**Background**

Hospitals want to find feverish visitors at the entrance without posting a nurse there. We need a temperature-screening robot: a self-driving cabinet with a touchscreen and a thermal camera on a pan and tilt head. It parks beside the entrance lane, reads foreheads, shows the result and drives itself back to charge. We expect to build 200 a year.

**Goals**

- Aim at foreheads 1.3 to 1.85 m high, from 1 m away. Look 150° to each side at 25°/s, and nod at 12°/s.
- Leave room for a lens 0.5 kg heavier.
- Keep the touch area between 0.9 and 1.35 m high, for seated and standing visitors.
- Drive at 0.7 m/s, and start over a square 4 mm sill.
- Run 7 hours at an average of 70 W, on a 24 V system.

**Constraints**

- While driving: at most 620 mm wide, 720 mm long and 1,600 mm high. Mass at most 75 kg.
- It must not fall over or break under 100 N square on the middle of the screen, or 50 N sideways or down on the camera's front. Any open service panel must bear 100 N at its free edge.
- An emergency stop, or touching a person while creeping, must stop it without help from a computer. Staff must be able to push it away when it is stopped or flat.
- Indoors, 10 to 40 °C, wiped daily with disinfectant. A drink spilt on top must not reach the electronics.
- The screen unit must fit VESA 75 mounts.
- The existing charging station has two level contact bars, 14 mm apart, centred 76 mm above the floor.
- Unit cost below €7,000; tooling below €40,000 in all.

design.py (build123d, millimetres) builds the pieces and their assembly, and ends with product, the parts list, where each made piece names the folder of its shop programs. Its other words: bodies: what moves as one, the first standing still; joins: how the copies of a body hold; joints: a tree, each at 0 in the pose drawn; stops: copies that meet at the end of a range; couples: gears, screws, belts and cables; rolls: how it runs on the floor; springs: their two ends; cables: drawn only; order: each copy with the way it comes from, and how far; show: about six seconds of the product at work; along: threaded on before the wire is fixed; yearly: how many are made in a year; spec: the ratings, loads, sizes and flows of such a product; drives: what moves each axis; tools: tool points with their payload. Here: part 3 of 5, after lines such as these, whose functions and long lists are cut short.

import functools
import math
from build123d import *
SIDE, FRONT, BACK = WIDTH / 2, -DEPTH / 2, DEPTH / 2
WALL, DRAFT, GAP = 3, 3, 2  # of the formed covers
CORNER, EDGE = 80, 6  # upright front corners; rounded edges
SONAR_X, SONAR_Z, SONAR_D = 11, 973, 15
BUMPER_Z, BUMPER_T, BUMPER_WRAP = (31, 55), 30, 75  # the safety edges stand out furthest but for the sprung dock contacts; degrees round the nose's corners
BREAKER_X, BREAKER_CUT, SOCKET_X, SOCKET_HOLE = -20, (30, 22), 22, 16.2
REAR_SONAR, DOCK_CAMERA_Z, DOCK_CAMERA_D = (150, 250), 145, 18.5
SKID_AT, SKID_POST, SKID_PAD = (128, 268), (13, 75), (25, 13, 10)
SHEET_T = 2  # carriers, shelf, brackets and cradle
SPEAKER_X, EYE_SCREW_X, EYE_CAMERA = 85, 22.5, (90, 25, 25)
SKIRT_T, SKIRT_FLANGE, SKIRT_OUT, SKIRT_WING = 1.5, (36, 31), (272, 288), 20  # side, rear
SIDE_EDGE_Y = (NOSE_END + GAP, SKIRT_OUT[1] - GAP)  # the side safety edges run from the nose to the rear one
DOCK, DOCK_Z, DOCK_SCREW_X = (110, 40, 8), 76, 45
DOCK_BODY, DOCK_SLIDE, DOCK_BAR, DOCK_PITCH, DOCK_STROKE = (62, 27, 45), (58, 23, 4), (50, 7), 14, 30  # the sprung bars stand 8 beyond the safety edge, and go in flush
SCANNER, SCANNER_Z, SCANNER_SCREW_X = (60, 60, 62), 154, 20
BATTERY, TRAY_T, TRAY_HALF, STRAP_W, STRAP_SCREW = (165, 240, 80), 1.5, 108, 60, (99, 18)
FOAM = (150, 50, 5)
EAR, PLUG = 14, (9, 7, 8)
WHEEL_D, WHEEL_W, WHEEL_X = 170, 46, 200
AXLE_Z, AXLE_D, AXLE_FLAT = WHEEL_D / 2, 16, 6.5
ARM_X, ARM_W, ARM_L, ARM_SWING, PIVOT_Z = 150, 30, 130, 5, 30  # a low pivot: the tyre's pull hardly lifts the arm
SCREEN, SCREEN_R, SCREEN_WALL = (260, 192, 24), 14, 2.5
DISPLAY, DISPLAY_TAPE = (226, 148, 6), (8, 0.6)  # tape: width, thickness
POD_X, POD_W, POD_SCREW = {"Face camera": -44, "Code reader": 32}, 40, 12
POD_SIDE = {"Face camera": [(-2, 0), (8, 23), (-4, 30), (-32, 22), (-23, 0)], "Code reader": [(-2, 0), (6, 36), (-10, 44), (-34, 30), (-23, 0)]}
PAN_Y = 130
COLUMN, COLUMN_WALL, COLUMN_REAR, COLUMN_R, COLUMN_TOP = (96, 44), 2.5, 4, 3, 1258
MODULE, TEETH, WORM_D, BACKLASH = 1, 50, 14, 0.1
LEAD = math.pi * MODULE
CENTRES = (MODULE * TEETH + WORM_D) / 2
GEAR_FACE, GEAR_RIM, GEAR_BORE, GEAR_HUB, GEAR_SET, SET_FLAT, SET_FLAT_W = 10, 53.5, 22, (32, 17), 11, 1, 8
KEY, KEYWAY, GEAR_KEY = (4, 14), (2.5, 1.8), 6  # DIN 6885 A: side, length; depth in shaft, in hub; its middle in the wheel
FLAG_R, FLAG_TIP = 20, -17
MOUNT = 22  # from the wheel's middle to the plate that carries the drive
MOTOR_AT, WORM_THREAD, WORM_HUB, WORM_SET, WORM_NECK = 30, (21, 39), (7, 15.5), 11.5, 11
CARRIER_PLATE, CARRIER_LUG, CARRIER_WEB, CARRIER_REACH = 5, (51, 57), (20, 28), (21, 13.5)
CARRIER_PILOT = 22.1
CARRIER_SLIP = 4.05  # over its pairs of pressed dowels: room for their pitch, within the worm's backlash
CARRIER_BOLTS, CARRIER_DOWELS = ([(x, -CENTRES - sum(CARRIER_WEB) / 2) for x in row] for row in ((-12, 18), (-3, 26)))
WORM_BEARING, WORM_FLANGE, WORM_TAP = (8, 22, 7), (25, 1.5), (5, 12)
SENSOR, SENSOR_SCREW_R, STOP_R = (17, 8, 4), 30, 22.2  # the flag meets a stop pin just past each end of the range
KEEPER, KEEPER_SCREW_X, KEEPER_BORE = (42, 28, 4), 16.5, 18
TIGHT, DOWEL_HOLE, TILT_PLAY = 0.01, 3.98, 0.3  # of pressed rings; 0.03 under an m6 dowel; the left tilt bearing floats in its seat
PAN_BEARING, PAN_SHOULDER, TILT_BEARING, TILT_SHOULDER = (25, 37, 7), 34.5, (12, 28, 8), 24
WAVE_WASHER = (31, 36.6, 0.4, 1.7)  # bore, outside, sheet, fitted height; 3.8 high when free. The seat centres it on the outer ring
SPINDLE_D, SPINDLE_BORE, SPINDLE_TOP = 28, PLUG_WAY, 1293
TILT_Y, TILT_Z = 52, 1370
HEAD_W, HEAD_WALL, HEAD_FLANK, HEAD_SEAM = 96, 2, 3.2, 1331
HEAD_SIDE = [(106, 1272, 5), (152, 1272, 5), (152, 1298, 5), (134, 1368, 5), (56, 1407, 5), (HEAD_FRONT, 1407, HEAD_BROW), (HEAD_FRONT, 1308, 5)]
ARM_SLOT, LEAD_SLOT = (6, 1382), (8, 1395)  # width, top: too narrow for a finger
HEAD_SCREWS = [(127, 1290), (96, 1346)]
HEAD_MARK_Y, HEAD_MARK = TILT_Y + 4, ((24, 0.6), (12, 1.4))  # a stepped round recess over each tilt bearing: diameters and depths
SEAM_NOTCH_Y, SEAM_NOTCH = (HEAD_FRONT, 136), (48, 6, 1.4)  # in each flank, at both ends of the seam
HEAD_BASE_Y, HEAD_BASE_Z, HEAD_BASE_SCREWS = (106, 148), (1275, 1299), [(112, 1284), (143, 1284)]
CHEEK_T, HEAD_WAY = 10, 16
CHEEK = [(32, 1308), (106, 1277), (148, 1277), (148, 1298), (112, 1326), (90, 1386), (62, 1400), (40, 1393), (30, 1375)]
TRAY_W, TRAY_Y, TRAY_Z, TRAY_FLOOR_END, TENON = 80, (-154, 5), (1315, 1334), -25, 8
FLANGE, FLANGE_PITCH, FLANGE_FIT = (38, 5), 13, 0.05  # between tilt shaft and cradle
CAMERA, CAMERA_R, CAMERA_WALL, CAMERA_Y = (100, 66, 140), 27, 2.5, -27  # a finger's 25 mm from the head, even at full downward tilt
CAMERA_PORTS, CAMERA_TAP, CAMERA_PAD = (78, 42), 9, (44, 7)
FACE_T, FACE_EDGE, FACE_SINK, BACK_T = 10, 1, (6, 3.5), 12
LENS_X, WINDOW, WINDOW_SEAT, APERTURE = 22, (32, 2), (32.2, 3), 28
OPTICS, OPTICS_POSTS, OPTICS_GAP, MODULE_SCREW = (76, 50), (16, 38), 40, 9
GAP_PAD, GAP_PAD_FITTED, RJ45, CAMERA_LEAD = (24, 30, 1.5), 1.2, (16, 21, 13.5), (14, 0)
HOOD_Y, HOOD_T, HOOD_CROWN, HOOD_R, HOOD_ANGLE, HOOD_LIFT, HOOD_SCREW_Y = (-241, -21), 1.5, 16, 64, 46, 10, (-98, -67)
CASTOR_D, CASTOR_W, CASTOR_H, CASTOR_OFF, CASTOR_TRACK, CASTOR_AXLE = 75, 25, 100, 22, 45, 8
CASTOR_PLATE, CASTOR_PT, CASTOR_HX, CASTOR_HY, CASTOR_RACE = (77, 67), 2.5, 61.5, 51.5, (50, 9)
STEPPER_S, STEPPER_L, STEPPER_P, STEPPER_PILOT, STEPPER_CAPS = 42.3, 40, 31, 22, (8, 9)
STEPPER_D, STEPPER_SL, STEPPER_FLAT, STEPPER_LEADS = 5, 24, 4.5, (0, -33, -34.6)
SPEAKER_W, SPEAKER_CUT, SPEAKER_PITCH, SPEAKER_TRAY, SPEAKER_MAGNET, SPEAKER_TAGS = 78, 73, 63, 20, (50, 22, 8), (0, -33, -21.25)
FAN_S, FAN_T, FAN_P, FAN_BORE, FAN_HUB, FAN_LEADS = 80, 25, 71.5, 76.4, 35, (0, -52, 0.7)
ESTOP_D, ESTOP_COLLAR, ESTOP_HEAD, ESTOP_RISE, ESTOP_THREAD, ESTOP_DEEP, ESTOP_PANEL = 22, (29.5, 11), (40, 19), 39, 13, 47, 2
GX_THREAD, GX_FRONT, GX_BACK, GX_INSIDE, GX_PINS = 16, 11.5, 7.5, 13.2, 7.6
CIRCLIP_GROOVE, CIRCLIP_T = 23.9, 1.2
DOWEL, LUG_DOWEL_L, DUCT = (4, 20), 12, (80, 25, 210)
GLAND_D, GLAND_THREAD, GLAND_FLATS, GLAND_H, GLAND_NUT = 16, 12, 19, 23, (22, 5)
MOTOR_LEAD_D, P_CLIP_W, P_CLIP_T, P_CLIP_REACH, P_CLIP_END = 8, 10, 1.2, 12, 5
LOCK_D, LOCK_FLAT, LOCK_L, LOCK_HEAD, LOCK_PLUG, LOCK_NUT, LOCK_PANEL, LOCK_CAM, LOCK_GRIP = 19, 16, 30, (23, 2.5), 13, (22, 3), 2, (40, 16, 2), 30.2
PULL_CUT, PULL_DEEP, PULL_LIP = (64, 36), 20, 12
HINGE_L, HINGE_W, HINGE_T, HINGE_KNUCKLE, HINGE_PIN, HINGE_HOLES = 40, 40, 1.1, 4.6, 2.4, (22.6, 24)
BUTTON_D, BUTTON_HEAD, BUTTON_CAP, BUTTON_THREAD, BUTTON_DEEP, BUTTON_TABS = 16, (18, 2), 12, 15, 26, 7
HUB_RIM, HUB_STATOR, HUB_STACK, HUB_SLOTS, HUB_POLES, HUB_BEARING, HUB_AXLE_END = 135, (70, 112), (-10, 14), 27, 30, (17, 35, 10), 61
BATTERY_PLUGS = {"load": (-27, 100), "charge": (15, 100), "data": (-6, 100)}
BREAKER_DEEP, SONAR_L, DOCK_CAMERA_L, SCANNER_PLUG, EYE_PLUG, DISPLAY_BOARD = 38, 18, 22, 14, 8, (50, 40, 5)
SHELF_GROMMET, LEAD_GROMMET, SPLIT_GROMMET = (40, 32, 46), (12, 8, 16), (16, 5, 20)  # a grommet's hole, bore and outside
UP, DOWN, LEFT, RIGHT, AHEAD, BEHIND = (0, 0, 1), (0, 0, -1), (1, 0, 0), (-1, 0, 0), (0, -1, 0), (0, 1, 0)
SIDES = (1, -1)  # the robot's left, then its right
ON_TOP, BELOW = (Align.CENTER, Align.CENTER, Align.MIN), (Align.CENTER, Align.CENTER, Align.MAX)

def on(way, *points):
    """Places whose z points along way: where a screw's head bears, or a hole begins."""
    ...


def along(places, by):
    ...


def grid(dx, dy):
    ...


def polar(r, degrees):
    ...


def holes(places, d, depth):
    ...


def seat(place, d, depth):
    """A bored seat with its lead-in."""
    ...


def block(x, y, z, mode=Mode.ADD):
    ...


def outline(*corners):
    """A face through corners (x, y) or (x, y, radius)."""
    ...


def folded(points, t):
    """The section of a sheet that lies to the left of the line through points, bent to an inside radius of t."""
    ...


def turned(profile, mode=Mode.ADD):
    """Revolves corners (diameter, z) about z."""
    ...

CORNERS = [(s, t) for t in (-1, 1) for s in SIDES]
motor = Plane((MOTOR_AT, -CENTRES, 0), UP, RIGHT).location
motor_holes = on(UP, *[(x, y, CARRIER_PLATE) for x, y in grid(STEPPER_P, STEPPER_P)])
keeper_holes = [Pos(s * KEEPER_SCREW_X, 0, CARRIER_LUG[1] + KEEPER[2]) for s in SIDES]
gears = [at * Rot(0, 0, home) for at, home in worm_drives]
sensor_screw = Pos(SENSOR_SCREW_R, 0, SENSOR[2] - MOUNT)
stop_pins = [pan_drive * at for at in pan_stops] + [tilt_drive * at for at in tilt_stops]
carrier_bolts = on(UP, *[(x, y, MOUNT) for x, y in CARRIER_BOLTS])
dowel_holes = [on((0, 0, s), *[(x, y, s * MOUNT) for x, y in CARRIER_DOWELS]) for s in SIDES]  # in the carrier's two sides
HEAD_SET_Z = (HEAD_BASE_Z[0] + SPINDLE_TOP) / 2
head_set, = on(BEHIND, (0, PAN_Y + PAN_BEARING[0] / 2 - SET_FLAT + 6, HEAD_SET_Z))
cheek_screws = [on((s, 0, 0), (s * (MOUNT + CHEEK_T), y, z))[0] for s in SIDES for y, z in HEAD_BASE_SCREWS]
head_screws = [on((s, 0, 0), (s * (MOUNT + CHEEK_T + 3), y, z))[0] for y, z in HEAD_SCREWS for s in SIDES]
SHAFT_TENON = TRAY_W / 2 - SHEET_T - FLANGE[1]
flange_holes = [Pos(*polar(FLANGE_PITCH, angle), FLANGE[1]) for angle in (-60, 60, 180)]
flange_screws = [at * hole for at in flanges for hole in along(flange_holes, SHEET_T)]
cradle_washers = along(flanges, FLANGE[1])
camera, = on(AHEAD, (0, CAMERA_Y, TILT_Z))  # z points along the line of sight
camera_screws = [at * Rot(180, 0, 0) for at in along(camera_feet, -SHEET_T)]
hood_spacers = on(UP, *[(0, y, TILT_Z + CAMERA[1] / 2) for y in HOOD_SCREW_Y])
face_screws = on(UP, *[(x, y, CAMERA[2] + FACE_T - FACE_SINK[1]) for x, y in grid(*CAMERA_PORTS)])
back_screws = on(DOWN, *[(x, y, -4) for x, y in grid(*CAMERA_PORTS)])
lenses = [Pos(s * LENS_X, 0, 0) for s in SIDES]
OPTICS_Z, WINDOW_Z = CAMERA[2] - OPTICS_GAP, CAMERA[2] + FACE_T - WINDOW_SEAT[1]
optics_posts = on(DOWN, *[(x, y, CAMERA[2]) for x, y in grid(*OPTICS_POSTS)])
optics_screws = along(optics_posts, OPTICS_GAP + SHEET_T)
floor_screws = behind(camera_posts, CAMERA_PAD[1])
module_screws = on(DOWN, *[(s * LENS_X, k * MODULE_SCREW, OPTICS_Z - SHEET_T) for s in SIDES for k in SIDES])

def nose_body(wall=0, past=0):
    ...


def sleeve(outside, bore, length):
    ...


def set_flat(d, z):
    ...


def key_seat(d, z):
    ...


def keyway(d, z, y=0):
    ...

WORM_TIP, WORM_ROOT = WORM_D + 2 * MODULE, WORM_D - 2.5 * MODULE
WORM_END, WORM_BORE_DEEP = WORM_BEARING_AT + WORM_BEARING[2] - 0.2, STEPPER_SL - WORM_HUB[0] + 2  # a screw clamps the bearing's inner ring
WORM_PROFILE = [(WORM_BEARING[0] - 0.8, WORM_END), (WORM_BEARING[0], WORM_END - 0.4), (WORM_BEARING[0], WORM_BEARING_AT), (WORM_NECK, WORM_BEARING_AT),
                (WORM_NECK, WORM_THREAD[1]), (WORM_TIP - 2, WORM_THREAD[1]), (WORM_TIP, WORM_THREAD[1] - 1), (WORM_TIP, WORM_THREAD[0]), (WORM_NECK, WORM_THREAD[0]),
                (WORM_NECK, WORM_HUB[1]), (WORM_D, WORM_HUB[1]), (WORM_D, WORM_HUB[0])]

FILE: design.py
def worm_gap(d):
    return LEAD / 2 + BACKLASH + (d - WORM_D) * math.tan(math.radians(20))


@functools.cache
def make_worm():
    """One start, right hand, its flanks polished and greased; z counts from the motor's face."""
    with BuildPart() as turn:
        with BuildLine(mode=Mode.PRIVATE) as path:
            Helix(LEAD, LEAD, WORM_D / 2)
        with BuildSketch(Plane.XZ):
            add(outline(*[(d / 2, s * worm_gap(d) / 2) for d, s in ((WORM_ROOT, -1), (WORM_TIP + 0.5, -1), (WORM_TIP + 0.5, 1), (WORM_ROOT, 1))]))
        sweep(path=path.line, is_frenet=True)
    with BuildPart() as worm:
        turned([(0, WORM_END), *WORM_PROFILE, (0, WORM_HUB[0])])
        for k in range(-4, 4):
            add(Pos(0, 0, MOTOR_AT + k * LEAD) * turn.part, mode=Mode.SUBTRACT)
        holes([Pos(0, 0, WORM_END)], *WORM_TAP)
        holes(on(DOWN, (0, 0, WORM_HUB[0])), STEPPER_D, WORM_BORE_DEEP)
        holes(on(BEHIND, (0, WORM_D / 2, WORM_SET)), 3, WORM_D / 2)
    return worm.part


def gap_side(radius, z, s):
    """Degrees from the middle of a tooth gap to its side s: as far as the worm's thread reaches while it rolls past."""
    reach = []
    for turn in range(-120, 121):
        aside, below = polar(radius, turn / 4)[::-1]
        d = 2 * math.hypot(CENTRES - below, z)
        thread = LEAD * math.atan2(z, CENTRES - below) / math.tau + s * (LEAD - worm_gap(d) + BACKLASH) / 2
        if d < WORM_TIP + 0.6:
            reach.append(s * (turn / 4 - (aside - thread) / LEAD * 360 / TEETH))
    return s * max(reach)


def gear_outline(z):
    """The teeth, z from the wheel's middle plane: root and tips follow the worm round."""
    root = CENTRES - math.sqrt((WORM_TIP / 2 + MODULE / 4) ** 2 - z ** 2)
    tip = min(CENTRES - math.sqrt((WORM_D / 2 - MODULE) ** 2 - z ** 2), GEAR_RIM / 2)
    fall, rise = ([(radius, gap_side(radius, z, s)) for radius in (root, (root + tip) / 2, tip)[::s]] for s in (-1, 1))
    with BuildLine() as teeth:
        for k in range(TEETH):
            corners = [polar(radius, angle + 360 * (k + 0.5) / TEETH) for radius, angle in (*fall, *rise, (tip, fall[0][1] + 360 / TEETH))]
            ThreePointArc(corners[:3])
            Line(corners[2:4])
            ThreePointArc(corners[3:6])
            Line(corners[5:])
    return Pos(0, 0, z) * Face(teeth.wire())


@functools.cache
def make_worm_wheel():
    """Bought with its bore and holes finished. The throat wraps the worm, so that they touch along a line."""
    with BuildPart() as wheel:
        loft([gear_outline(k * GEAR_FACE / 2) for k in (-1, 0, 1)])
        Cylinder(GEAR_HUB[0] / 2, GEAR_HUB[1], align=ON_TOP)
        seat(on(DOWN, (0, 0, -GEAR_FACE / 2))[0], GEAR_BORE, GEAR_HUB[1] + GEAR_FACE)
        keyway(GEAR_BORE, (-GEAR_FACE, GEAR_HUB[1]))
        holes(on(BEHIND, (0, GEAR_HUB[0] / 2, GEAR_SET)), 5, GEAR_HUB[0] / 2)
        holes([Pos(FLAG_R, 0, GEAR_FACE / 2)], DOWEL_HOLE, GEAR_FACE)
    return wheel.part


def make_worm_carrier():
    """In the motor's axes: a plate for the motor, a web, and a lug for the worm's far bearing."""
    (near, far), (lug, end) = CARRIER_WEB, CARRIER_LUG
    with BuildPart() as body:
        with BuildSketch(Plane.YZ):
            add(outline((CARRIER_REACH[0], 0), (CARRIER_REACH[0], CARRIER_PLATE), (-near, CARRIER_PLATE), (-near, lug),
                        (CARRIER_REACH[1], lug), (CARRIER_REACH[1], end), (-far, end), (-far, 0)))
        extrude(amount=MOUNT, both=True)
        holes([Pos(0, 0, CARRIER_PLATE)], CARRIER_PILOT, CARRIER_PLATE)  # NEMA 17
        holes([Pos(0, 0, end)], WORM_BEARING[1] - TIGHT, end - lug)
        holes(motor_holes, 3.4, CARRIER_PLATE)
        holes(along(motor_holes[::2], end - CARRIER_PLATE), 7, end - lug)  # for the key
        holes([motor.inverse() * at for at in carrier_bolts], 4.5, 2 * MOUNT)
        holes([motor.inverse() * at for at in dowel_holes[0]], CARRIER_SLIP, 2 * MOUNT)  # the dowels fix the centre distance
        holes(along(keeper_holes, -KEEPER[2]), 3, end - lug)
    return body.part


def make_bearing_keeper():
    """Holds the flange of the worm's bearing, so that it takes thrust both ways."""
    with BuildPart() as keeper:
        with BuildSketch():
            RectangleRounded(*KEEPER[:2], 3)
            Circle(KEEPER_BORE / 2, mode=Mode.SUBTRACT)
        extrude(amount=KEEPER[2])
        holes(on(DOWN, (0, 0, 0)), WORM_FLANGE[0] + 0.4, WORM_FLANGE[1])
        holes(along(keeper_holes, -CARRIER_LUG[1]), 3.4, KEEPER[2])
    return keeper.part


# ================================================================ head

def make_head_base():
    with BuildPart() as base:
        block((-MOUNT, MOUNT), HEAD_BASE_Y, HEAD_BASE_Z)
        seat(on(DOWN, (0, PAN_Y, HEAD_BASE_Z[0]))[0], PAN_BEARING[0], SPINDLE_TOP - HEAD_BASE_Z[0])
        holes([Pos(0, PAN_Y, HEAD_BASE_Z[1])], HEAD_WAY, 10)
        keyway(PAN_BEARING[0], HEAD_BASE_Z, PAN_Y)
        holes(along(cheek_screws, -CHEEK_T), 4, 9)
        holes(on(BEHIND, (0, HEAD_BASE_Y[1], HEAD_SET_Z)), 5, 10)
    return base.part


def cheek(s):
    """A side plate of the head, with the tilt bearing's seat on its inner face"""
    with BuildSketch(Plane.YZ.offset(s * MOUNT)) as side:
        add(outline(*[(y, z, 4) for y, z in CHEEK]))
    extrude(side.sketch, s * CHEEK_T)
    inner = lambda points: on((-s, 0, 0), *[(s * MOUNT, y, z) for y, z in points])
    seat(inner([(TILT_Y, TILT_Z)])[0], TILT_BEARING[1], TILT_BEARING[2] + TILT_PLAY * (s > 0))
    holes(inner([(TILT_Y, TILT_Z)]), TILT_SHOULDER, CHEEK_T)
    holes(inner(HEAD_BASE_SCREWS), 4.5, CHEEK_T)
    holes(inner(HEAD_SCREWS), 3, CHEEK_T)
    holes(inner([(TILT_Y + y, TILT_Z + z) for y, z in CARRIER_BOLTS]), 4.5 if s > 0 else 4, CHEEK_T)
    holes(inner([(TILT_Y + y, TILT_Z + z) for y, z in CARRIER_DOWELS]), DOWEL_HOLE, CHEEK_T)


def make_left_cheek():
    with BuildPart() as plate:
        cheek(1)
    return plate.part


def make_right_cheek():
    with BuildPart() as plate:
        cheek(-1)
        holes(stop_pins[1:], DOWEL_HOLE, CHEEK_T)
        holes(along([gears[1] * sensor_screw], -SENSOR[2]), 3, CHEEK_T)
    return plate.part


SHAFT_END, SHAFT_TAP = SHAFT_TENON + FLANGE[1] - 0.2, (5, 12)
SHAFT_JOURNAL = [(TILT_BEARING[0] - 0.6, SHAFT_END), (TILT_BEARING[0] + TIGHT, SHAFT_END - 0.3), (TILT_BEARING[0] + TIGHT, MOUNT), (16, MOUNT)]
SHAFT_HUB_SIDE = [*SHAFT_JOURNAL, (16, GEAR_HUB[1]), (GEAR_BORE - 1, GEAR_HUB[1]), (GEAR_BORE - 0.02, GEAR_HUB[1] - 0.5), (GEAR_BORE - 0.02, -GEAR_FACE / 2), (26, -GEAR_FACE / 2)]
SHAFT_FLAG_SIDE = [*[(d, -z) for d, z in SHAFT_JOURNAL], (16, -9), (26, -9)]


def make_tilt_shaft():
    with BuildPart() as shaft:
        turned([(0, SHAFT_END), *SHAFT_HUB_SIDE, *SHAFT_FLAG_SIDE[::-1], (0, -SHAFT_END)])
        set_flat(GEAR_BORE, GEAR_SET)
        key_seat(GEAR_BORE, GEAR_KEY)
        for s, k in CORNERS:  # flats for the cradle's flanges
            block((-10, 10), (k * TENON / 2, k * 10), (s * SHAFT_TENON, s * TRAY_W), Mode.SUBTRACT)
        holes(on(UP, (0, 0, SHAFT_END)) + on(DOWN, (0, 0, -SHAFT_END)), *SHAFT_TAP)
    return shaft.part


@functools.cache
def head_shell():
    """The head's skin, shut all round but for slots for the cradle's arms and the camera's lead."""
    side = outline(*HEAD_SIDE)
    with BuildPart() as shell:
        for wall, mode in ((0, Mode.ADD), (HEAD_WALL, Mode.SUBTRACT)):
            with BuildSketch(Plane.YZ):
                add(side)
                if wall:
                    offset(amount=-wall)
            extrude(amount=HEAD_W / 2 - HEAD_FLANK * bool(wall), both=True, mode=mode)
            if not wall:
                chamfer(shell.edges().filter_by(lambda e: abs(e.center().X) > 1), 1)
        arm = (TRAY_W - SHEET_T) / 2
        for x, (wide, top), low in ((arm, ARM_SLOT, COLUMN_TOP), (-arm, ARM_SLOT, COLUMN_TOP), (CAMERA_LEAD[0], LEAD_SLOT, HEAD_SEAM)):
            block((x - wide / 2, x + wide / 2), (0, TILT_Y - 22), (low, top), Mode.SUBTRACT)
        with Locations(*along(head_screws, -3)):
            Cylinder(5, HEAD_W / 2 - MOUNT - CHEEK_T, align=ON_TOP)
        holes(along(head_screws, 20), 6.5, 20)
        holes(head_screws, 3.4, 3)
        for s in SIDES:
            for d, deep in HEAD_MARK:
                holes(on((s, 0, 0), (s * HEAD_W / 2, HEAD_MARK_Y, TILT_Z)), d, deep)
            with BuildSketch(Plane.YZ.offset(s * HEAD_W / 2)):
                with Locations(*[(y, HEAD_SEAM) for y in SEAM_NOTCH_Y]):
                    SlotOverall(*SEAM_NOTCH[:2])
            extrude(amount=-s * SEAM_NOTCH[2], mode=Mode.SUBTRACT)
        holes([Pos(0, PAN_Y, HEAD_BASE_Z[0])], PAN_BEARING[0] + 5, 5)
        holes(along([head_set], 10), 6, 10)
    return shell.part


def make_head_cover():
    with BuildPart() as cover:
        add(head_shell())
        split(bisect_by=Plane.XY.offset(HEAD_SEAM - 0.3), keep=Keep.BOTTOM)
    return cover.part


def make_head_cap():
    with BuildPart() as cap:
        add(head_shell())
        split(bisect_by=Plane.XY.offset(HEAD_SEAM + 0.3), keep=Keep.TOP)
    return cap.part


def make_cradle():
    """The tray under the camera. Its sides rise to the flanges on the tilt shaft; its floor ends a finger short of the head."""
    (front, rear), (low, top), half = TRAY_Y, TRAY_Z, TRAY_W / 2
    with BuildPart() as cradle:
        with BuildSketch(Plane.XZ.offset(-front - 5)):
            add(folded([(-half, TILT_Z + 20), (-half, low), (half, low), (half, TILT_Z + 20)], SHEET_T))
        extrude(amount=front - TILT_Y - 20)
        with BuildSketch(Plane.YZ):
            eye = [(TILT_Y + y, TILT_Z + z) for y, z in (polar(FLANGE[0] / 2, angle) for angle in (-60, 140))]
            add(outline((front, low - 1), (TRAY_FLOOR_END, low - 1), (TRAY_FLOOR_END, low + 7), (rear, low + 7), *eye, (-2, top, 6), (front, top)))
            with Locations((TILT_Y, TILT_Z)):
                Circle(FLANGE[0] / 2)
        extrude(amount=TRAY_W, both=True, mode=Mode.INTERSECT)
        with BuildSketch(Plane.YZ):
            add(folded([(front, top), (front, low), (front + 10, low)], SHEET_T))
        extrude(amount=half - 2 * SHEET_T - 0.5, both=True)
        holes(camera_screws + flange_screws, 4.5, SHEET_T)
        holes(along(cradle_washers, SHEET_T), 12, SHEET_T)
    return cradle.part


def make_cradle_flange():
    with BuildPart() as flange:
        with BuildSketch():
            Circle(FLANGE[0] / 2)
            Rectangle(TILT_BEARING[0] + FLANGE_FIT, TENON + FLANGE_FIT, mode=Mode.SUBTRACT)
        extrude(amount=FLANGE[1])
        holes(flange_holes, 4, FLANGE[1])
    return flange.part


def camera_section():
    with BuildSketch() as section:
        RectangleRounded(*CAMERA[:2], CAMERA_R)
        with BuildSketch(mode=Mode.PRIVATE) as void:
            RectangleRounded(CAMERA[0] - 2 * CAMERA_WALL, CAMERA[1] - 2 * CAMERA_WALL, CAMERA_R - CAMERA_WALL)
            with Locations(grid(*CAMERA_PORTS)):
                Circle(3.5, mode=Mode.SUBTRACT)
            with Locations((0, -CAMERA[1] / 2)):
                RectangleRounded(CAMERA_PAD[0], 2 * CAMERA_PAD[1], 2, mode=Mode.SUBTRACT)
            with Locations((0, CAMERA[1] / 2)):
                RectangleRounded(12, 2 * CAMERA_PAD[1], 2, mode=Mode.SUBTRACT)
            fillet([v for v in void.vertices() if any(3 < math.dist((v.X, v.Y), port) < 4 for port in grid(*CAMERA_PORTS))], 1)
        add(void.sketch, mode=Mode.SUBTRACT)
        with Locations(grid(*CAMERA_PORTS)):
            Circle(2.5 / 2, mode=Mode.SUBTRACT)
    return section.sketch


def make_camera_housing():
    with BuildPart() as housing:
        extrude(camera_section(), CAMERA[2])
        holes(on(UP, *[(x, y, CAMERA[2]) for x, y in grid(*CAMERA_PORTS)]) + along(back_screws, -4), 3, CAMERA_TAP)
        holes([camera.inverse() * at for at in hood_spacers + along(camera_screws, TRAY_Z[0] - TILT_Z + CAMERA[1] / 2)], 4, CAMERA_PAD[1])
        holes(floor_screws, 3.4, CAMERA_PAD[1])
    return housing.part


def make_faceplate():
    with BuildPart() as plate:
        with BuildSketch(Plane.XY.offset(CAMERA[2])):
            RectangleRounded(*CAMERA[:2], CAMERA_R)
        extrude(amount=FACE_T)
        chamfer(plate.faces().sort_by(Axis.Z)[-1].edges(), FACE_EDGE)
        holes(along(lenses, CAMERA[2] + FACE_T), *WINDOW_SEAT)
        holes(along(lenses, CAMERA[2] + FACE_T), APERTURE, FACE_T)
        holes(along(face_screws, FACE_SINK[1]), *FACE_SINK)
        holes(face_screws, 3.4, FACE_T)
        holes(optics_posts, 3, 8)
    return plate.part


def make_camera_back():
    with BuildPart() as back:
        for wall, mode in ((0, Mode.ADD), (WALL, Mode.SUBTRACT)):
            with BuildPart(mode=mode) as bowl:
                with BuildSketch():
                    RectangleRounded(CAMERA[0] - 2 * wall, CAMERA[1] - 2 * wall, CAMERA_R - wall)
                extrude(amount=wall - BACK_T)
                fillet(bowl.faces().sort_by(Axis.Z)[0].edges(), 8 - wall)
        with Locations(*back_screws):
            Cylinder(4, 4, align=BELOW)
        holes(along(back_screws, BACK_T), 6, BACK_T)
        holes(back_screws, 3.4, 4)
        holes(on(DOWN, (*CAMERA_LEAD, -BACK_T)), SPLIT_GROMMET[0], WALL)
        holes(on(DOWN, (*CAMERA_LEAD, -BACK_T)), SPLIT_GROMMET[2] + 2, WALL - SHEET_T)
    return back.part


def make_optics_plate():
    with BuildPart() as plate:
        with BuildSketch(Plane.XY.offset(OPTICS_Z)):
            RectangleRounded(*OPTICS, 15)
            with GridLocations(2 * LENS_X, 0, 2, 1):
                Circle(9 / 2, mode=Mode.SUBTRACT)  # the modules' leads
        extrude(amount=-SHEET_T)
        holes(optics_screws, 3.4, SHEET_T)
        holes(module_screws, 2.4, SHEET_T)
    return plate.part

def make_hood():
    """A flat crown that rolls down to each side; z counts from its underside."""
    crown, corner = HOOD_CROWN / 2, 8
    with BuildPart() as hood:
        with BuildSketch(Plane.XZ.offset(-HOOD_Y[1])):
            with BuildLine():
                for t in (0, HOOD_T):
                    arc = [(crown + x, z - HOOD_R) for x, z in (polar(HOOD_R + t, 90 - HOOD_ANGLE * k / 2) for k in range(3))]
                    Line((0, t), arc[0])
                    ThreePointArc(*arc)
                Line((0, 0), (0, HOOD_T))
                Line(*[(crown + x, z - HOOD_R) for x, z in (polar(HOOD_R + t, 90 - HOOD_ANGLE) for t in (0, HOOD_T))])
            make_face()
        extrude(amount=HOOD_Y[1] - HOOD_Y[0])
        tips = hood.edges().filter_by(lambda e: e.length < 2 and e.center().X > crown + 1)
        fillet(tips, corner)
        mirror(about=Plane.YZ)
        holes(on(UP, *[(0, y, HOOD_T) for y in HOOD_SCREW_Y]), 4.5, HOOD_T)
    return hood.part


# ================================================================ bought units, their insides

def make_castor_plate():
    race, high = CASTOR_RACE
    with BuildPart() as plate:
        with BuildSketch():
            RectangleRounded(*CASTOR_PLATE, 6.25)
            with GridLocations(CASTOR_HX, CASTOR_HY, 2, 2):
                Circle(8.2 / 2, mode=Mode.SUBTRACT)
        extrude(amount=-CASTOR_PT)
        crown = -2 * CASTOR_PT - high - 0.2  # the upper ball race, and the king pin riveted under the fork
        turned([(0, -1), (36, -1), (36, -CASTOR_PT), (46, -6.5), (10, -6.5), (10, crown), (14.8, crown), (9.6, crown - 2.4), (0, crown - 2.4)])
    return plate.part


def make_castor_fork():
    """One leg between the twin wheels, with their axle."""
    (race, high), axis, half = CASTOR_RACE, (-CASTOR_OFF, 0, CASTOR_D / 2 - CASTOR_H), (CASTOR_TRACK + CASTOR_W) / 2
    top = -CASTOR_PT - high
    with BuildPart() as fork:
        with BuildSketch(Plane.XZ):
            with Locations(axis[::2]):
                Circle(1.3 * CASTOR_AXLE)
            with Locations((0, top - high / 2)):
                Rectangle(race - 6, high)
            make_hull()
        extrude(amount=half - CASTOR_W - 0.2, both=True)
        turned([(0, top), (race, top), (race - 4, top + high / 2), (0, top + high / 2)])
        holes([Pos()], 10.2, 2 * high)
        holes([Pos(0, 0, top - CASTOR_PT)], 15.5, 4)  # round the king pin's head
        with Locations(*on(BEHIND, axis)):
            Cylinder(CASTOR_AXLE / 2, 2 * half)
            with Locations((0, 0, half - 1.4), (0, 0, 1.4 - half)):
                Cylinder(7, 2.8)
    return fork.part


def make_castor_wheel():
    """z points away from the leg."""
    with BuildPart() as wheel:
        Cylinder(CASTOR_D / 2, CASTOR_W)
        fillet(wheel.edges().filter_by(GeomType.CIRCLE), 4)
        holes([at * Pos(0, 0, CASTOR_W / 2) for way in (UP, DOWN) for at in on(way, (0, 0, 0))], 50, 7.5)
        with Locations((0, 0, -CASTOR_W / 2)):
            Cylinder(9, CASTOR_W - 3, align=ON_TOP)
        Cylinder(CASTOR_AXLE / 2 + 0.1, CASTOR_W, mode=Mode.SUBTRACT)
    return wheel.part


def make_skid_pad():
    d, high, stud = SKID_PAD
    with BuildPart() as pad:
        turned([(0, -high), (d - 4, -high), (d, 2 - high), (d, 0), (8, 0), (8, stud - 0.8), (6.4, stud), (0, stud)])
    return pad.part


def make_hub_stator():
    """Hollow axle with one flat, spider and laminations; z points to the robot's middle."""
    (yoke, tips), (near, far), seat, shoulder = HUB_STATOR, HUB_STACK, HUB_BEARING[0], WHEEL_X - ARM_X - ARM_W / 2
    with BuildPart() as stator:
        with BuildSketch(Plane.XY.offset(near)):
            Circle(yoke / 2 + 6)
            with PolarLocations((yoke + tips) / 4 + 1, HUB_SLOTS):
                Rectangle((tips - yoke) / 2 - 2.4, 4)
            with PolarLocations(tips / 2 - 1.5, HUB_SLOTS):
                Rectangle(2.5, 10)
            Circle(yoke / 2, mode=Mode.SUBTRACT)
        extrude(amount=far - near)
        turned([(0, -20), (seat, -20), (seat, near), (22, near), (22, -2), (yoke + 1, -2), (yoke + 1, 2), (22, 2), (22, 15), (seat, 15), (seat, 25), (22, 25),
                (22, shoulder), (AXLE_D, shoulder), (AXLE_D, HUB_AXLE_END), (9, HUB_AXLE_END), (9, 5), (0, 5)])
        block((-10, 10), (AXLE_FLAT, 10), (shoulder, HUB_AXLE_END), Mode.SUBTRACT)
    return stator.part


def make_hub_windings():
    with BuildPart() as coil:
        with BuildSketch(Plane.YZ.offset(HUB_STATOR[0] / 2 + 6.2)):
            with Locations((0, sum(HUB_STACK) / 2)):
                RectangleRounded(9, HUB_STACK[1] - HUB_STACK[0] + 7, 3)
                Rectangle(4, HUB_STACK[1] - HUB_STACK[0], mode=Mode.SUBTRACT)
        extrude(amount=11.5)
    with BuildPart() as windings:
        with PolarLocations(0, HUB_SLOTS):
            add(coil.part)
    return windings.part


def make_hub_board():
    return sleeve(66, 26, 1.6)


def make_hub_brake():
    return sleeve(64, 24, 11)


def make_hub_rotor():
    """The drum with both side plates."""
    half, bore, seat = WHEEL_W / 2, HUB_STATOR[1] + 7, HUB_BEARING[1]
    with BuildPart() as drum:
        turned([(0, -half), (HUB_RIM, -half), (HUB_RIM, half), (44, half), (42, 28), (23, 28), (23, 25.5), (seat, 25.5), (seat, 15), (44, 15), (44, half - 3),
                (bore, half - 3), (bore, 3 - half), (44, 3 - half), (44, -10), (seat, -10), (seat, -20.5), (0, -20.5)])
        holes([Pos(*polar(HUB_RIM / 2 - 4, 60 * k), half) for k in range(6)], 5.5, 1)
    return drum.part


def make_hub_magnets():
    with BuildPart() as magnets:
        with BuildSketch(Plane.XY.offset(HUB_STACK[0])):
            Circle(HUB_STATOR[1] / 2 + 3.5)
            Circle(HUB_STATOR[1] / 2 + 0.7, mode=Mode.SUBTRACT)
            with PolarLocations(HUB_STATOR[1] / 2, HUB_POLES):
                Rectangle(10, 1, mode=Mode.SUBTRACT)
        extrude(amount=HUB_STACK[1] - HUB_STACK[0])
    return magnets.part


def make_tyre():
    with BuildPart() as tyre:
        Cylinder(WHEEL_D / 2, WHEEL_W)
        fillet(tyre.edges().filter_by(GeomType.CIRCLE), 12)
        Cylinder(HUB_RIM / 2, WHEEL_W, mode=Mode.SUBTRACT)
    return tyre.part


@functools.cache
def inner_ring(bearing):
    bore, outside, width = bearing
    return sleeve(round(bore + 0.32 * (outside - bore), 2), bore, width)


@functools.cache
def outer_ring(bearing, flange=None):
    bore, outside, width = bearing
    race = bore + 0.32 * (outside - bore) + 0.2
    rim = [(outside, width - flange[1]), (flange[0], width - flange[1]), (flange[0], width)] if flange else [(outside, width)]
    with BuildPart() as ring:
        turned([(race, 0.3), (outside - 2.5, 0.3), (outside - 2.5, 0), (outside, 0), *rim, (outside - 2.5, width), (outside - 2.5, width - 0.3), (race, width - 0.3)])
    return ring.part


def stepper_body(top, tall):
    with BuildSketch(Plane.XY.offset(top)) as square:
        Rectangle(STEPPER_S, STEPPER_S)
        chamfer(square.vertices(), 4.5)
    extrude(square.sketch, -tall)


def make_stepper_caps():
    with BuildPart() as caps:
        stepper_body(0, STEPPER_CAPS[0])
        stepper_body(STEPPER_CAPS[1] - STEPPER_L, STEPPER_CAPS[1])
        Cylinder(STEPPER_PILOT / 2, 2, align=ON_TOP)
        holes([Pos(0, 0, 2)], STEPPER_D + 0.2, STEPPER_CAPS[0] + 1)
        holes([Pos(x, y) for x, y in grid(STEPPER_P, STEPPER_P)], 3, 4.5)
        with Locations((0, -STEPPER_S / 2, STEPPER_LEADS[2])):
            Box(6.3, 4, 2.7, mode=Mode.SUBTRACT)
    return caps.part


def make_stepper_stator():
    with BuildPart() as stator:
        stepper_body(-STEPPER_CAPS[0], STEPPER_L - sum(STEPPER_CAPS))
    return stator.part


def make_stepper_shaft():
    with BuildPart() as shaft:
        turned([(0, -6.8), (STEPPER_D, -6.8), (STEPPER_D, STEPPER_SL - 0.3), (STEPPER_D - 0.6, STEPPER_SL), (0, STEPPER_SL)])
        block((-5, 5), (STEPPER_FLAT - STEPPER_D / 2, 5), (STEPPER_SL - 15, STEPPER_SL), Mode.SUBTRACT)
    return shaft.part


def make_stepper_leads():
    with BuildPart() as leads:
        with BuildSketch(Plane.XZ.offset(STEPPER_S / 2 - 2)):
            with Locations(STEPPER_LEADS[::2]):
                with GridLocations(1.26, 0, 4, 1):
                    Circle(0.6)
        extrude(amount=14)
    return leads.part


def make_speaker_frame():
    mouth, floor, (magnet, pole, thick) = SPEAKER_CUT - 3, SPEAKER_MAGNET[0] + 6, SPEAKER_MAGNET
    with BuildPart() as frame:
        turned([(0, -SPEAKER_TRAY), (floor, -SPEAKER_TRAY), (mouth + 1.8, 0), (mouth + 1.8, 0.8), (mouth, 0.8), (floor - 1.8, 0.8 - SPEAKER_TRAY), (0, 0.8 - SPEAKER_TRAY)])
        with Locations((0, 0, -SPEAKER_TRAY / 2)):
            with PolarLocations((mouth + floor) / 4, 4):
                Box(14, 30, 10, mode=Mode.SUBTRACT)
        with BuildSketch():
            Circle(SPEAKER_W / 2)
            for angle in (45, 135):
                SlotCenterToCenter(SPEAKER_PITCH * math.sqrt(2), 11, rotation=angle)
            Circle(mouth / 2, mode=Mode.SUBTRACT)
            with GridLocations(SPEAKER_PITCH, SPEAKER_PITCH, 2, 2):
                Circle(2, mode=Mode.SUBTRACT)
        extrude(amount=0.8)
        steps = [(0, 0), (magnet - 2, 0), (magnet - 2, 3), (pole - 4, 3), (pole - 4, 3 + thick), (magnet - 2, 3 + thick), (magnet - 2, 6 + thick), (0, 6 + thick)]
        turned([(d, -SPEAKER_TRAY - z) for d, z in steps])
        block((-5, 5), (-magnet / 2 + 2, SPEAKER_TAGS[1]), (-SPEAKER_TRAY, SPEAKER_TAGS[2] - 0.25))  # solder tags
    return frame.part


def make_speaker_magnet():
    outside, bore, thick = SPEAKER_MAGNET
    with BuildPart() as magnet:
        turned([(bore, -SPEAKER_TRAY - 3), (outside, -SPEAKER_TRAY - 3), (outside, -SPEAKER_TRAY - 3 - thick), (bore, -SPEAKER_TRAY - 3 - thick)])
    return magnet.part


def make_speaker_cone():
    line = [(SPEAKER_CUT + 3, 0.8), (69, 0.8), (66, 2.8), (60, 2.8), (57, 0.8), (19, -16.5), (10, -14), (0, -13.3)]
    with BuildPart() as cone:
        turned(line + [(d, z + 0.5) for d, z in line[::-1]])
    return cone.part


def make_fan_frame():
    with BuildPart() as frame:
        with BuildSketch(Plane.XY, Plane.XY.offset(FAN_T - 4)):
            RectangleRounded(FAN_S, FAN_S, 3.5)
            with GridLocations(FAN_P, FAN_P, 2, 2):
                Circle(4.3 / 2, mode=Mode.SUBTRACT)
        extrude(amount=4)
        Cylinder(FAN_S / 2 - 0.2, FAN_T, align=ON_TOP)
        Cylinder(FAN_BORE / 2, FAN_T, align=ON_TOP, mode=Mode.SUBTRACT)
        with BuildSketch():
            Circle(FAN_HUB / 2)
            for angle in (0, 90):
                Rectangle(FAN_BORE + 1, 4.2, rotation=angle)
        extrude(amount=3)
        block((-1.4, 1.4), (-FAN_S / 2, FAN_LEADS[1]), (0, 2 * FAN_LEADS[2]))
    return frame.part


def make_fan_rotor():
    low, high, tip = 3.2, FAN_T - 0.5, FAN_BORE / 2 - 1.5
    with BuildPart() as blade:
        for r, lean, chord in ((FAN_HUB / 2 - 2, 48, 20), (tip + 1, 28, 30)):
            with BuildSketch(Plane.YZ.offset(r)):
                with Locations((0, (low + high) / 2)):
                    Rectangle(chord, 1, rotation=lean)
        loft()
        Cylinder(tip, FAN_T, align=ON_TOP, mode=Mode.INTERSECT)
    with BuildPart() as rotor:
        turned([(0, low), (FAN_HUB, low), (FAN_HUB, high - 1), (FAN_HUB - 2, high), (0, high)])
        with PolarLocations(0, 7):
            add(blade.part)
    return rotor.part


def make_stop_body():
    (collar, high), stem = ESTOP_COLLAR, 18.3
    with BuildPart() as body:
        turned([(0, -ESTOP_THREAD), (ESTOP_D, -ESTOP_THREAD), (ESTOP_D, 0), (collar, 0), (collar, high - 1), (collar - 2, high), (stem, high), (stem, 5), (0, 5)])
    return body.part


def make_stop_head():
    with BuildPart() as head:
        with Locations((0, 0, ESTOP_RISE)):
            Cylinder(ESTOP_HEAD[0] / 2, ESTOP_HEAD[1], align=BELOW)
        fillet(head.edges().group_by(Axis.Z)[-1], ESTOP_HEAD[1] / 2)
        fillet(head.edges().group_by(Axis.Z)[0], 1.5)
        with Locations((0, 0, ESTOP_COLLAR[1] - 1)):
            Cylinder(9.1, 12, align=ON_TOP)
    return head.part


def make_stop_nut():
    with BuildPart() as nut:
        with BuildSketch(Plane.XY.offset(-ESTOP_PANEL)):
            Circle(29 / 2)
            with PolarLocations(29 / 2, 12):
                Circle(1.5, mode=Mode.SUBTRACT)
            Circle(ESTOP_D / 2, mode=Mode.SUBTRACT)
        extrude(amount=-6)
    return nut.part


def make_stop_contacts():
    with BuildPart() as contacts:
        with BuildSketch(Plane.XY.offset(-ESTOP_THREAD)):
            RectangleRounded(ESTOP_COLLAR[0], ESTOP_COLLAR[0], 2)
        extrude(amount=-6)
        for s in SIDES:
            block((s * 0.15, s * 9.85), (-19, 19), (-ESTOP_DEEP, -ESTOP_THREAD - 6))
        holes(on(DOWN, *[(x, y, -ESTOP_DEEP) for x, y in grid(10, 28)]), 6.5, 2)
    return contacts.part


def make_socket_shell():
    with BuildPart() as shell:
        turned([(GX_INSIDE, -GX_BACK), (GX_THREAD, -GX_BACK), (GX_THREAD, -2.5), (19, -2.5), (19, 0), (GX_THREAD, 0), (GX_THREAD, GX_FRONT), (GX_INSIDE, GX_FRONT)])
        block((-1.1, 1.1), (0, GX_INSIDE / 2 + 0.6), (1, GX_FRONT), Mode.SUBTRACT)
        with Locations((0, 0, 1)):
            Cylinder(GX_INSIDE / 2, GX_BACK + 1, align=BELOW)
        with Locations(*[(s * GX_PINS / 2, 0, GX_FRONT - 2) for s in SIDES]):
            Cylinder(1, GX_FRONT + GX_BACK + 2.5, align=BELOW)
    return shell.part


def hexagon(flats, bore, height, z=0):
    with BuildSketch(Plane.XY.offset(z)) as shape:
        RegularPolygon(flats / 2, 6, major_radius=False)
        Circle(bore / 2, mode=Mode.SUBTRACT)
    extrude(shape.sketch, height)


def make_socket_nut():
    with BuildPart() as nut:
        hexagon(18, GX_THREAD, 2)
    return nut.part


def make_circlip():
    inner = CIRCLIP_GROOVE / 2
    with BuildPart() as ring:
        with BuildSketch():
            with Locations((0, 0.6)):
                Circle(inner + 2.4)
            with Locations((0, -inner - 1)):
                RectangleRounded(12.2, 5.5, 1.5)
            Circle(inner, mode=Mode.SUBTRACT)
            Rectangle(4.2, 2 * inner, align=(Align.CENTER, Align.MAX), mode=Mode.SUBTRACT)
            with Locations(*[(s * 4.1, -inner - 1.6) for s in SIDES]):
                Circle(1, mode=Mode.SUBTRACT)
        extrude(amount=CIRCLIP_T)
    return ring.part


def make_battery():
    with BuildPart() as pack:
        Box(*BATTERY, align=ON_TOP)
        fillet(pack.edges(), 4)
        with Locations(*[(x, y, BATTERY[2]) for x, y in BATTERY_PLUGS.values()]):
            Box(16, 9, PLUG[2], align=ON_TOP)
    return pack.part


def make_foam():
    with BuildPart() as pad:
        Box(*FOAM, align=ON_TOP)
    return pad.part


def make_cable_duct():
    """With its lid on."""
    wide, deep, long = DUCT
    with BuildPart() as duct:
        with BuildSketch():
            RectangleRounded(wide, deep, 2)
            Rectangle(wide - 3, deep - 3, mode=Mode.SUBTRACT)
        extrude(amount=long)
        with Locations(*[(0, 0, z) for z in range(15, long, 20)]):
            Box(wide, deep - 10, 6, mode=Mode.SUBTRACT)
    return duct.part


def make_lock_barrel():
    with BuildPart() as barrel:
        Cylinder(LOCK_D / 2, LOCK_L, align=BELOW)
        Box(LOCK_D, LOCK_FLAT, 2 * LOCK_L, mode=Mode.INTERSECT)
        Cylinder(LOCK_HEAD[0] / 2, LOCK_HEAD[1], align=ON_TOP)
        chamfer(barrel.edges().group_by(Axis.Z)[-1], 1)
        Cylinder(LOCK_PLUG / 2 + 0.05, 3 * LOCK_L, mode=Mode.SUBTRACT)
    return barrel.part


def make_lock_plug():
    """With its cam, which points along x when locked."""
    reach, wide, thick = LOCK_CAM
    with BuildPart() as plug:
        with BuildSketch(Plane.XY.offset(-LOCK_GRIP)):
            Circle(wide / 2)
            add(outline((0, -wide / 2), (reach, -wide / 2, 3), (reach, wide / 2, 3), (0, wide / 2)))
        extrude(amount=-thick)
        with BuildSketch(Plane.XY.offset(-LOCK_GRIP)):
            RegularPolygon(4, 6, major_radius=False)
        extrude(amount=-5.5)
        with Locations((0, 0, LOCK_HEAD[1])):
            Cylinder(LOCK_PLUG / 2, LOCK_HEAD[1] + LOCK_GRIP, align=BELOW)
            Box(2.3, 7.8, 16.5, align=BELOW, mode=Mode.SUBTRACT)  # for the key
    return plug.part


def make_lock_nut():
    with BuildPart() as nut:
        hexagon(LOCK_NUT[0], LOCK_D + 0.1, LOCK_NUT[1], -LOCK_PANEL - LOCK_NUT[1])
    return nut.part


def make_door_pull():
    """A cup with a lip over the top of its mouth, for the fingers to hook behind."""
    wide, high = PULL_CUT
    with BuildPart() as pull:
        with BuildSketch():
            RectangleRounded(wide + 8, high + 8, 8)
        extrude(amount=2)
        with BuildSketch():
            RectangleRounded(wide - 0.3, high - 0.3, 4)
        extrude(amount=-PULL_DEEP)
        with BuildSketch(Plane.YZ):  # snap-in barbs
            add(outline((-high / 2 - 0.6, -WALL), (-high / 2 + 0.2, -12), (high / 2 - 0.2, -12), (high / 2 + 0.6, -WALL)))
        extrude(amount=15, both=True)
        with BuildSketch():
            RectangleRounded(wide - 3.3, high - 3.3, 2.5)
        extrude(amount=1.5 - PULL_DEEP, mode=Mode.SUBTRACT)
        with BuildSketch(Plane((0, -PULL_LIP / 2, 0))):
            RectangleRounded(wide - 3.3, high - 3.3 - PULL_LIP, 2.5)
        extrude(amount=2, mode=Mode.SUBTRACT)
    return pull.part


def hinge_leaf(s, knuckles):
    """Lies on z = 0 to side s of the pin, which runs along y."""
    r, pitch = HINGE_KNUCKLE / 2, HINGE_L / 3
    block((s * (r + 0.2), s * HINGE_W / 2), (-HINGE_L / 2, HINGE_L / 2), (0, HINGE_T))
    for k in knuckles:
        wide = pitch - 0.3 * (k == 0)
        block((0, s * HINGE_KNUCKLE), (k * pitch - wide / 2, k * pitch + wide / 2), (0, HINGE_T))
        with Locations(*on(BEHIND, (0, k * pitch, r))):
            Cylinder(r, wide)
    holes([Pos(x, y, HINGE_T) for x, y in grid(*HINGE_HOLES)], 3.3, HINGE_T)


def make_fixed_leaf():
    with BuildPart() as leaf:
        hinge_leaf(1, SIDES)
        with Locations(*on(BEHIND, (0, 0, HINGE_KNUCKLE / 2))):
            Cylinder(HINGE_PIN / 2, HINGE_L)
    return leaf.part


def make_moving_leaf():
    with BuildPart() as leaf:
        hinge_leaf(-1, [0])
        holes(on(BEHIND, (0, HINGE_L / 2, HINGE_KNUCKLE / 2)), HINGE_PIN + 0.06, HINGE_L)
    return leaf.part


def make_button_body():
    (head, high), well = BUTTON_HEAD, BUTTON_CAP + 0.4
    with BuildPart() as body:
        turned([(0, -BUTTON_DEEP), (BUTTON_D - 2, -BUTTON_DEEP), (BUTTON_D - 2, -BUTTON_THREAD), (BUTTON_D, -BUTTON_THREAD), (BUTTON_D, 0), (head, 0), (head, high - 0.8),
                (head - 1.6, high), (well, high), (well, 0), (BUTTON_CAP, 0), (BUTTON_CAP, high), (BUTTON_CAP - 0.6, high + 0.3), (0, high + 0.3)])
        with Locations(*[(x, 0, -BUTTON_DEEP) for x in (-4, 0, 4)]):
            Box(0.5, 2.8, BUTTON_TABS, align=BELOW)
    return body.part


def make_button_nut():
    with BuildPart() as nut:
        hexagon(BUTTON_HEAD[0], BUTTON_D, 3)
    return nut.part


def make_key():
    with BuildPart() as key:
        with BuildSketch():
            SlotOverall(KEY[1], KEY[0])
        extrude(amount=KEY[0])
        chamfer(key.edges().filter_by(Plane.XY), 0.2)
    return key.part


def make_wave_washer():
    bore, outside, sheet, high = WAVE_WASHER
    rims = [Edge.make_spline([(*polar(d / 2, a), (high - sheet) * (1 + math.cos(math.radians(3 * a))) / 2) for a in range(0, 360, 10)], periodic=True) for d in (bore, outside)]
    with BuildPart() as washer:
        extrude(Face.make_surface_from_curves(*rims), sheet, dir=UP)
    return washer.part


def make_dowel(length=DOWEL[1]):
    d = DOWEL[0]
    with BuildPart() as pin:
        turned([(0, 0), (d - 0.6, 0), (d + TIGHT, 0.6), (d + TIGHT, length - 0.6), (d - 0.6, length), (0, length)])
    return pin.part


def make_scanner():
    """z points ahead from its back, y up."""
    width, deep, high = SCANNER
    with BuildPart() as scanner:
        Box(width, high, deep, align=ON_TOP)
        fillet(scanner.edges().filter_by(Axis.Y), 4)
        with Locations(*on(BEHIND, (0, high / 2, deep / 2))):
            Cone(26, 23, 33, align=ON_TOP)
        Cylinder(7, SCANNER_PLUG, align=BELOW)
        holes(on(DOWN, *[(s * SCANNER_SCREW_X, 0, 0) for s in SIDES]), 4, 8)
    return scanner.part


def make_depth_camera():
    with BuildPart() as eye:
        with BuildSketch():
            SlotOverall(*EYE_CAMERA[:2])
        extrude(amount=EYE_CAMERA[2])
        holes([Pos(x, 0, EYE_CAMERA[2]) for x in (-25, -9, 12, 25)], 8, 0.5)
        holes(on(DOWN, *[(s * EYE_SCREW_X, 0, 0) for s in SIDES]), 3, 6)
        Box(12, 7, EYE_PLUG, align=BELOW)
    return eye.part


def make_sonar():
    with BuildPart() as sonar:
        turned([(0, 0.6), (SONAR_D - 3, 0.6), (SONAR_D - 3, 1), (SONAR_D + 1, 1), (SONAR_D + 2, 0), (SONAR_D, 0), (SONAR_D, -SONAR_L + 1), (SONAR_D - 2, -SONAR_L), (0, -SONAR_L)])
    return sonar.part


def make_dock_camera():
    d = DOCK_CAMERA_D
    with BuildPart() as eye:
        turned([(0, 2.5), (10, 2.5), (12, 3), (d + 1, 3), (d + 4, 0), (d - 0.2, 0), (d - 0.2, -WALL), (d + 0.8, -WALL), (d - 0.2, -10), (d - 0.2, -DOCK_CAMERA_L), (0, -DOCK_CAMERA_L)])
    return eye.part


def make_rear_bumper():
    with BuildPart() as strip:
        half = SKIRT_OUT[0] + BUMPER_T  # it covers the side edges' ends
        block((-half, half), (SKIRT_OUT[1], SKIRT_OUT[1] + BUMPER_T), BUMPER_Z)
        fillet(strip.faces().sort_by(Axis.Y)[-1].edges(), 9)
    return strip.part


def make_side_bumper():
    """z points out of the skirt."""
    with BuildPart() as strip:
        Box(SIDE_EDGE_Y[1] - SIDE_EDGE_Y[0], BUMPER_Z[1] - BUMPER_Z[0], BUMPER_T, align=ON_TOP)
        fillet(strip.faces().sort_by(Axis.Z)[-1].edges(), 9)
    return strip.part


def make_bumper():
    x, y = SIDE - CORNER, FRONT + CORNER
    with BuildPart() as strip:
        with BuildSketch(Plane((0, y, BUMPER_Z[0]))):
            SlotCenterToCenter(2 * x, 2 * (CORNER + BUMPER_T))
        extrude(amount=BUMPER_Z[1] - BUMPER_Z[0])
        fillet(strip.edges().filter_by(Plane.XY), 9)
        split(bisect_by=Plane.XZ.offset(-y), keep=Keep.TOP)
        for s in SIDES:
            split(bisect_by=Plane((s * x, y, 0), z_dir=polar(s, s * BUMPER_WRAP)), keep=Keep.BOTTOM)
        add(nose_body(), mode=Mode.SUBTRACT)
    return strip.part


def dock_bars(play=0):
    with BuildSketch() as bars:
        with GridLocations(0, DOCK_PITCH, 1, 2):
            SlotOverall(DOCK_BAR[0] + play, DOCK_BAR[1] + play)
    return bars.sketch


def make_dock_block():
    with BuildPart() as pad:
        with BuildSketch():
            RectangleRounded(*DOCK[:2], 5)
        extrude(amount=DOCK[2])
        with BuildSketch():
            RectangleRounded(*DOCK_BODY[:2], 3)
        extrude(amount=-DOCK_BODY[2])
        Box(DOCK_SLIDE[0] + 0.3, DOCK_SLIDE[1] + 0.3, DOCK_SLIDE[2] + DOCK_STROKE, align=BELOW, mode=Mode.SUBTRACT)
        extrude(dock_bars(0.3), DOCK[2], mode=Mode.SUBTRACT)
        holes(on(DOWN, *[(s * DOCK_SCREW_X, 0, 0) for s in SIDES]), 4, 6)
    return pad.part


def make_dock_contacts():
    """Two bars on a slide, which the block's springs hold out"""
    with BuildPart() as contacts:
        extrude(dock_bars(), DOCK[2] + DOCK_STROKE)
        fillet(contacts.edges().group_by(Axis.Z)[-1], 2)
        Box(*DOCK_SLIDE, align=BELOW)
    return contacts.part


def make_gland():
    """With its dome nut drawn down on the lead."""
    bore = MOTOR_LEAD_D + 0.1
    with BuildPart() as gland:
        turned([(bore + 2.7, -GLAND_THREAD), (GLAND_D - 1.4, -GLAND_THREAD), (GLAND_D, 0.7 - GLAND_THREAD), (GLAND_D, 10), (GLAND_FLATS - 1, 10),
                (GLAND_FLATS - 1, GLAND_H - 5), (bore + 4, GLAND_H), (bore, GLAND_H), (bore, 5), (bore + 2.7, 5)])
        hexagon(GLAND_FLATS, GLAND_D - 1, 5.5)
        hexagon(GLAND_FLATS, GLAND_D - 1, 8, 6.5)
    return gland.part


def make_gland_nut():
    with BuildPart() as nut:
        hexagon(GLAND_NUT[0], GLAND_D, GLAND_NUT[1])
    return nut.part


def make_lead_clip():
    """Drawn shut, about its screw; the lead runs along y."""
    r = MOTOR_LEAD_D / 2 + P_CLIP_T
    with BuildPart() as clip:
        with BuildSketch(Plane.XZ):
            add(outline((-P_CLIP_REACH, 0), (P_CLIP_END, 0), (P_CLIP_END, 2 * P_CLIP_T), (-P_CLIP_REACH, 2 * P_CLIP_T)))
            with Locations((-P_CLIP_REACH, r)):
                Circle(r)
                Circle(MOTOR_LEAD_D / 2, mode=Mode.SUBTRACT)
        extrude(amount=P_CLIP_W / 2, both=True)
        fillet(clip.edges().filter_by(Axis.Z).group_by(Axis.X)[-1], 0.4 * P_CLIP_W)
        holes([Pos(0, 0, r)], 4.4, r)
    return clip.part


def make_breaker():
    width, high = BREAKER_CUT
    with BuildPart() as switch:
        with BuildSketch():
            RectangleRounded(width + 3, high + 3, 2)
        extrude(amount=2)
        with BuildSketch():
            RectangleRounded(width - 0.3, high - 0.3, 2.2)
        extrude(amount=8 - BREAKER_DEEP)
        with BuildSketch(Plane.XZ):
            add(outline((-11, 2), (11, 2), (11, 7), (0, 4), (-11, 3)))
        extrude(amount=8, both=True)
        with BuildSketch(Plane.XZ):  # snap-in wings
            add(outline((-width / 2 - 0.6, -WALL), (-width / 2 + 0.2, -12), (width / 2 - 0.2, -12), (width / 2 + 0.6, -WALL)))
        extrude(amount=5, both=True)
        with Locations(*[(s * 7, 0, 8 - BREAKER_DEEP) for s in SIDES]):
            Box(0.8, 6.3, 8, align=BELOW)
    return switch.part


def plug_spots(size, count):
    pitch = min(16, (size[0] - 6) / count)
    return [((k - (count - 1) / 2) * pitch, size[1] / 2 - PLUG[1], size[2]) for k in range(count)]


def cased_unit(size, plugs, fins):
    """A case on a plate with two ears; a row of keyed plugs stands along its rear edge."""
    with BuildPart() as unit:
        with BuildSketch():
            RectangleRounded(size[0] + 2 * EAR, 20, 4)
        extrude(amount=SHEET_T)
        with BuildSketch():
            RectangleRounded(*size[:2], 3)
        extrude(amount=size[2])
        holes([Pos(s * (size[0] + EAR) / 2, 0, SHEET_T) for s in SIDES], 4.5, SHEET_T)
        with Locations(plug_spots(size, plugs)):
            Box(*PLUG, align=ON_TOP)
        for k in range(fins):
            y = (k + 0.7) * (size[1] - 20) / fins - size[1] / 2
            block((-size[0], size[0]), (y - 2.5, y + 2.5), (size[2] - 7, size[2]), Mode.SUBTRACT)
    return unit.part


def make_display():
    with BuildPart() as panel:
        Box(*DISPLAY, align=BELOW)
        with Locations((0, 0, -DISPLAY[2])):
            Box(*DISPLAY_BOARD, align=BELOW)
    return panel.part


def make_display_tape():
    """Laid round the display's border, it lets the bezel grow against the glass"""
    wide, thick = DISPLAY_TAPE
    with BuildPart() as tape:
        with BuildSketch():
            Rectangle(*DISPLAY[:2])
            Rectangle(DISPLAY[0] - 2 * wide, DISPLAY[1] - 2 * wide, mode=Mode.SUBTRACT)
        extrude(amount=thick)
    return tape.part


def sensor_pod(name):
    """Stands on the screen's top edge and looks ahead."""
    side = [(-z - SCREEN[2] / 2, high) for z, high in POD_SIDE[name]]
    with BuildPart() as pod:
        with BuildSketch(Plane.YZ):
            add(outline(side[0], *[(*p, 3) for p in side[1:-1]], side[-1]))
        extrude(amount=POD_W / 2, both=True)
        foot, brow = (Vector(0, *p) for p in side[:2])
        holes([Plane(foot + (brow - foot) * 0.55, LEFT, Vector(LEFT).cross(brow - foot)).location], 12, 1.5)
        holes(on(DOWN, *[(s * POD_SCREW, 0, 0) for s in SIDES]), 3, 8)
    return pod.part


def make_home_sensor():
    """About the wheel's axis: it looks up at the flag pin's tip."""
    with BuildPart() as sensor:
        block((SENSOR_SCREW_R + 4 - SENSOR[0], SENSOR_SCREW_R + 4), (-SENSOR[1] / 2, SENSOR[1] / 2), (-MOUNT, SENSOR[2] - MOUNT))
        holes([sensor_screw], 3.2, SENSOR[2])
        holes([Pos(FLAG_R, 0, SENSOR[2] - MOUNT)], 3, 0.5)
    return sensor.part
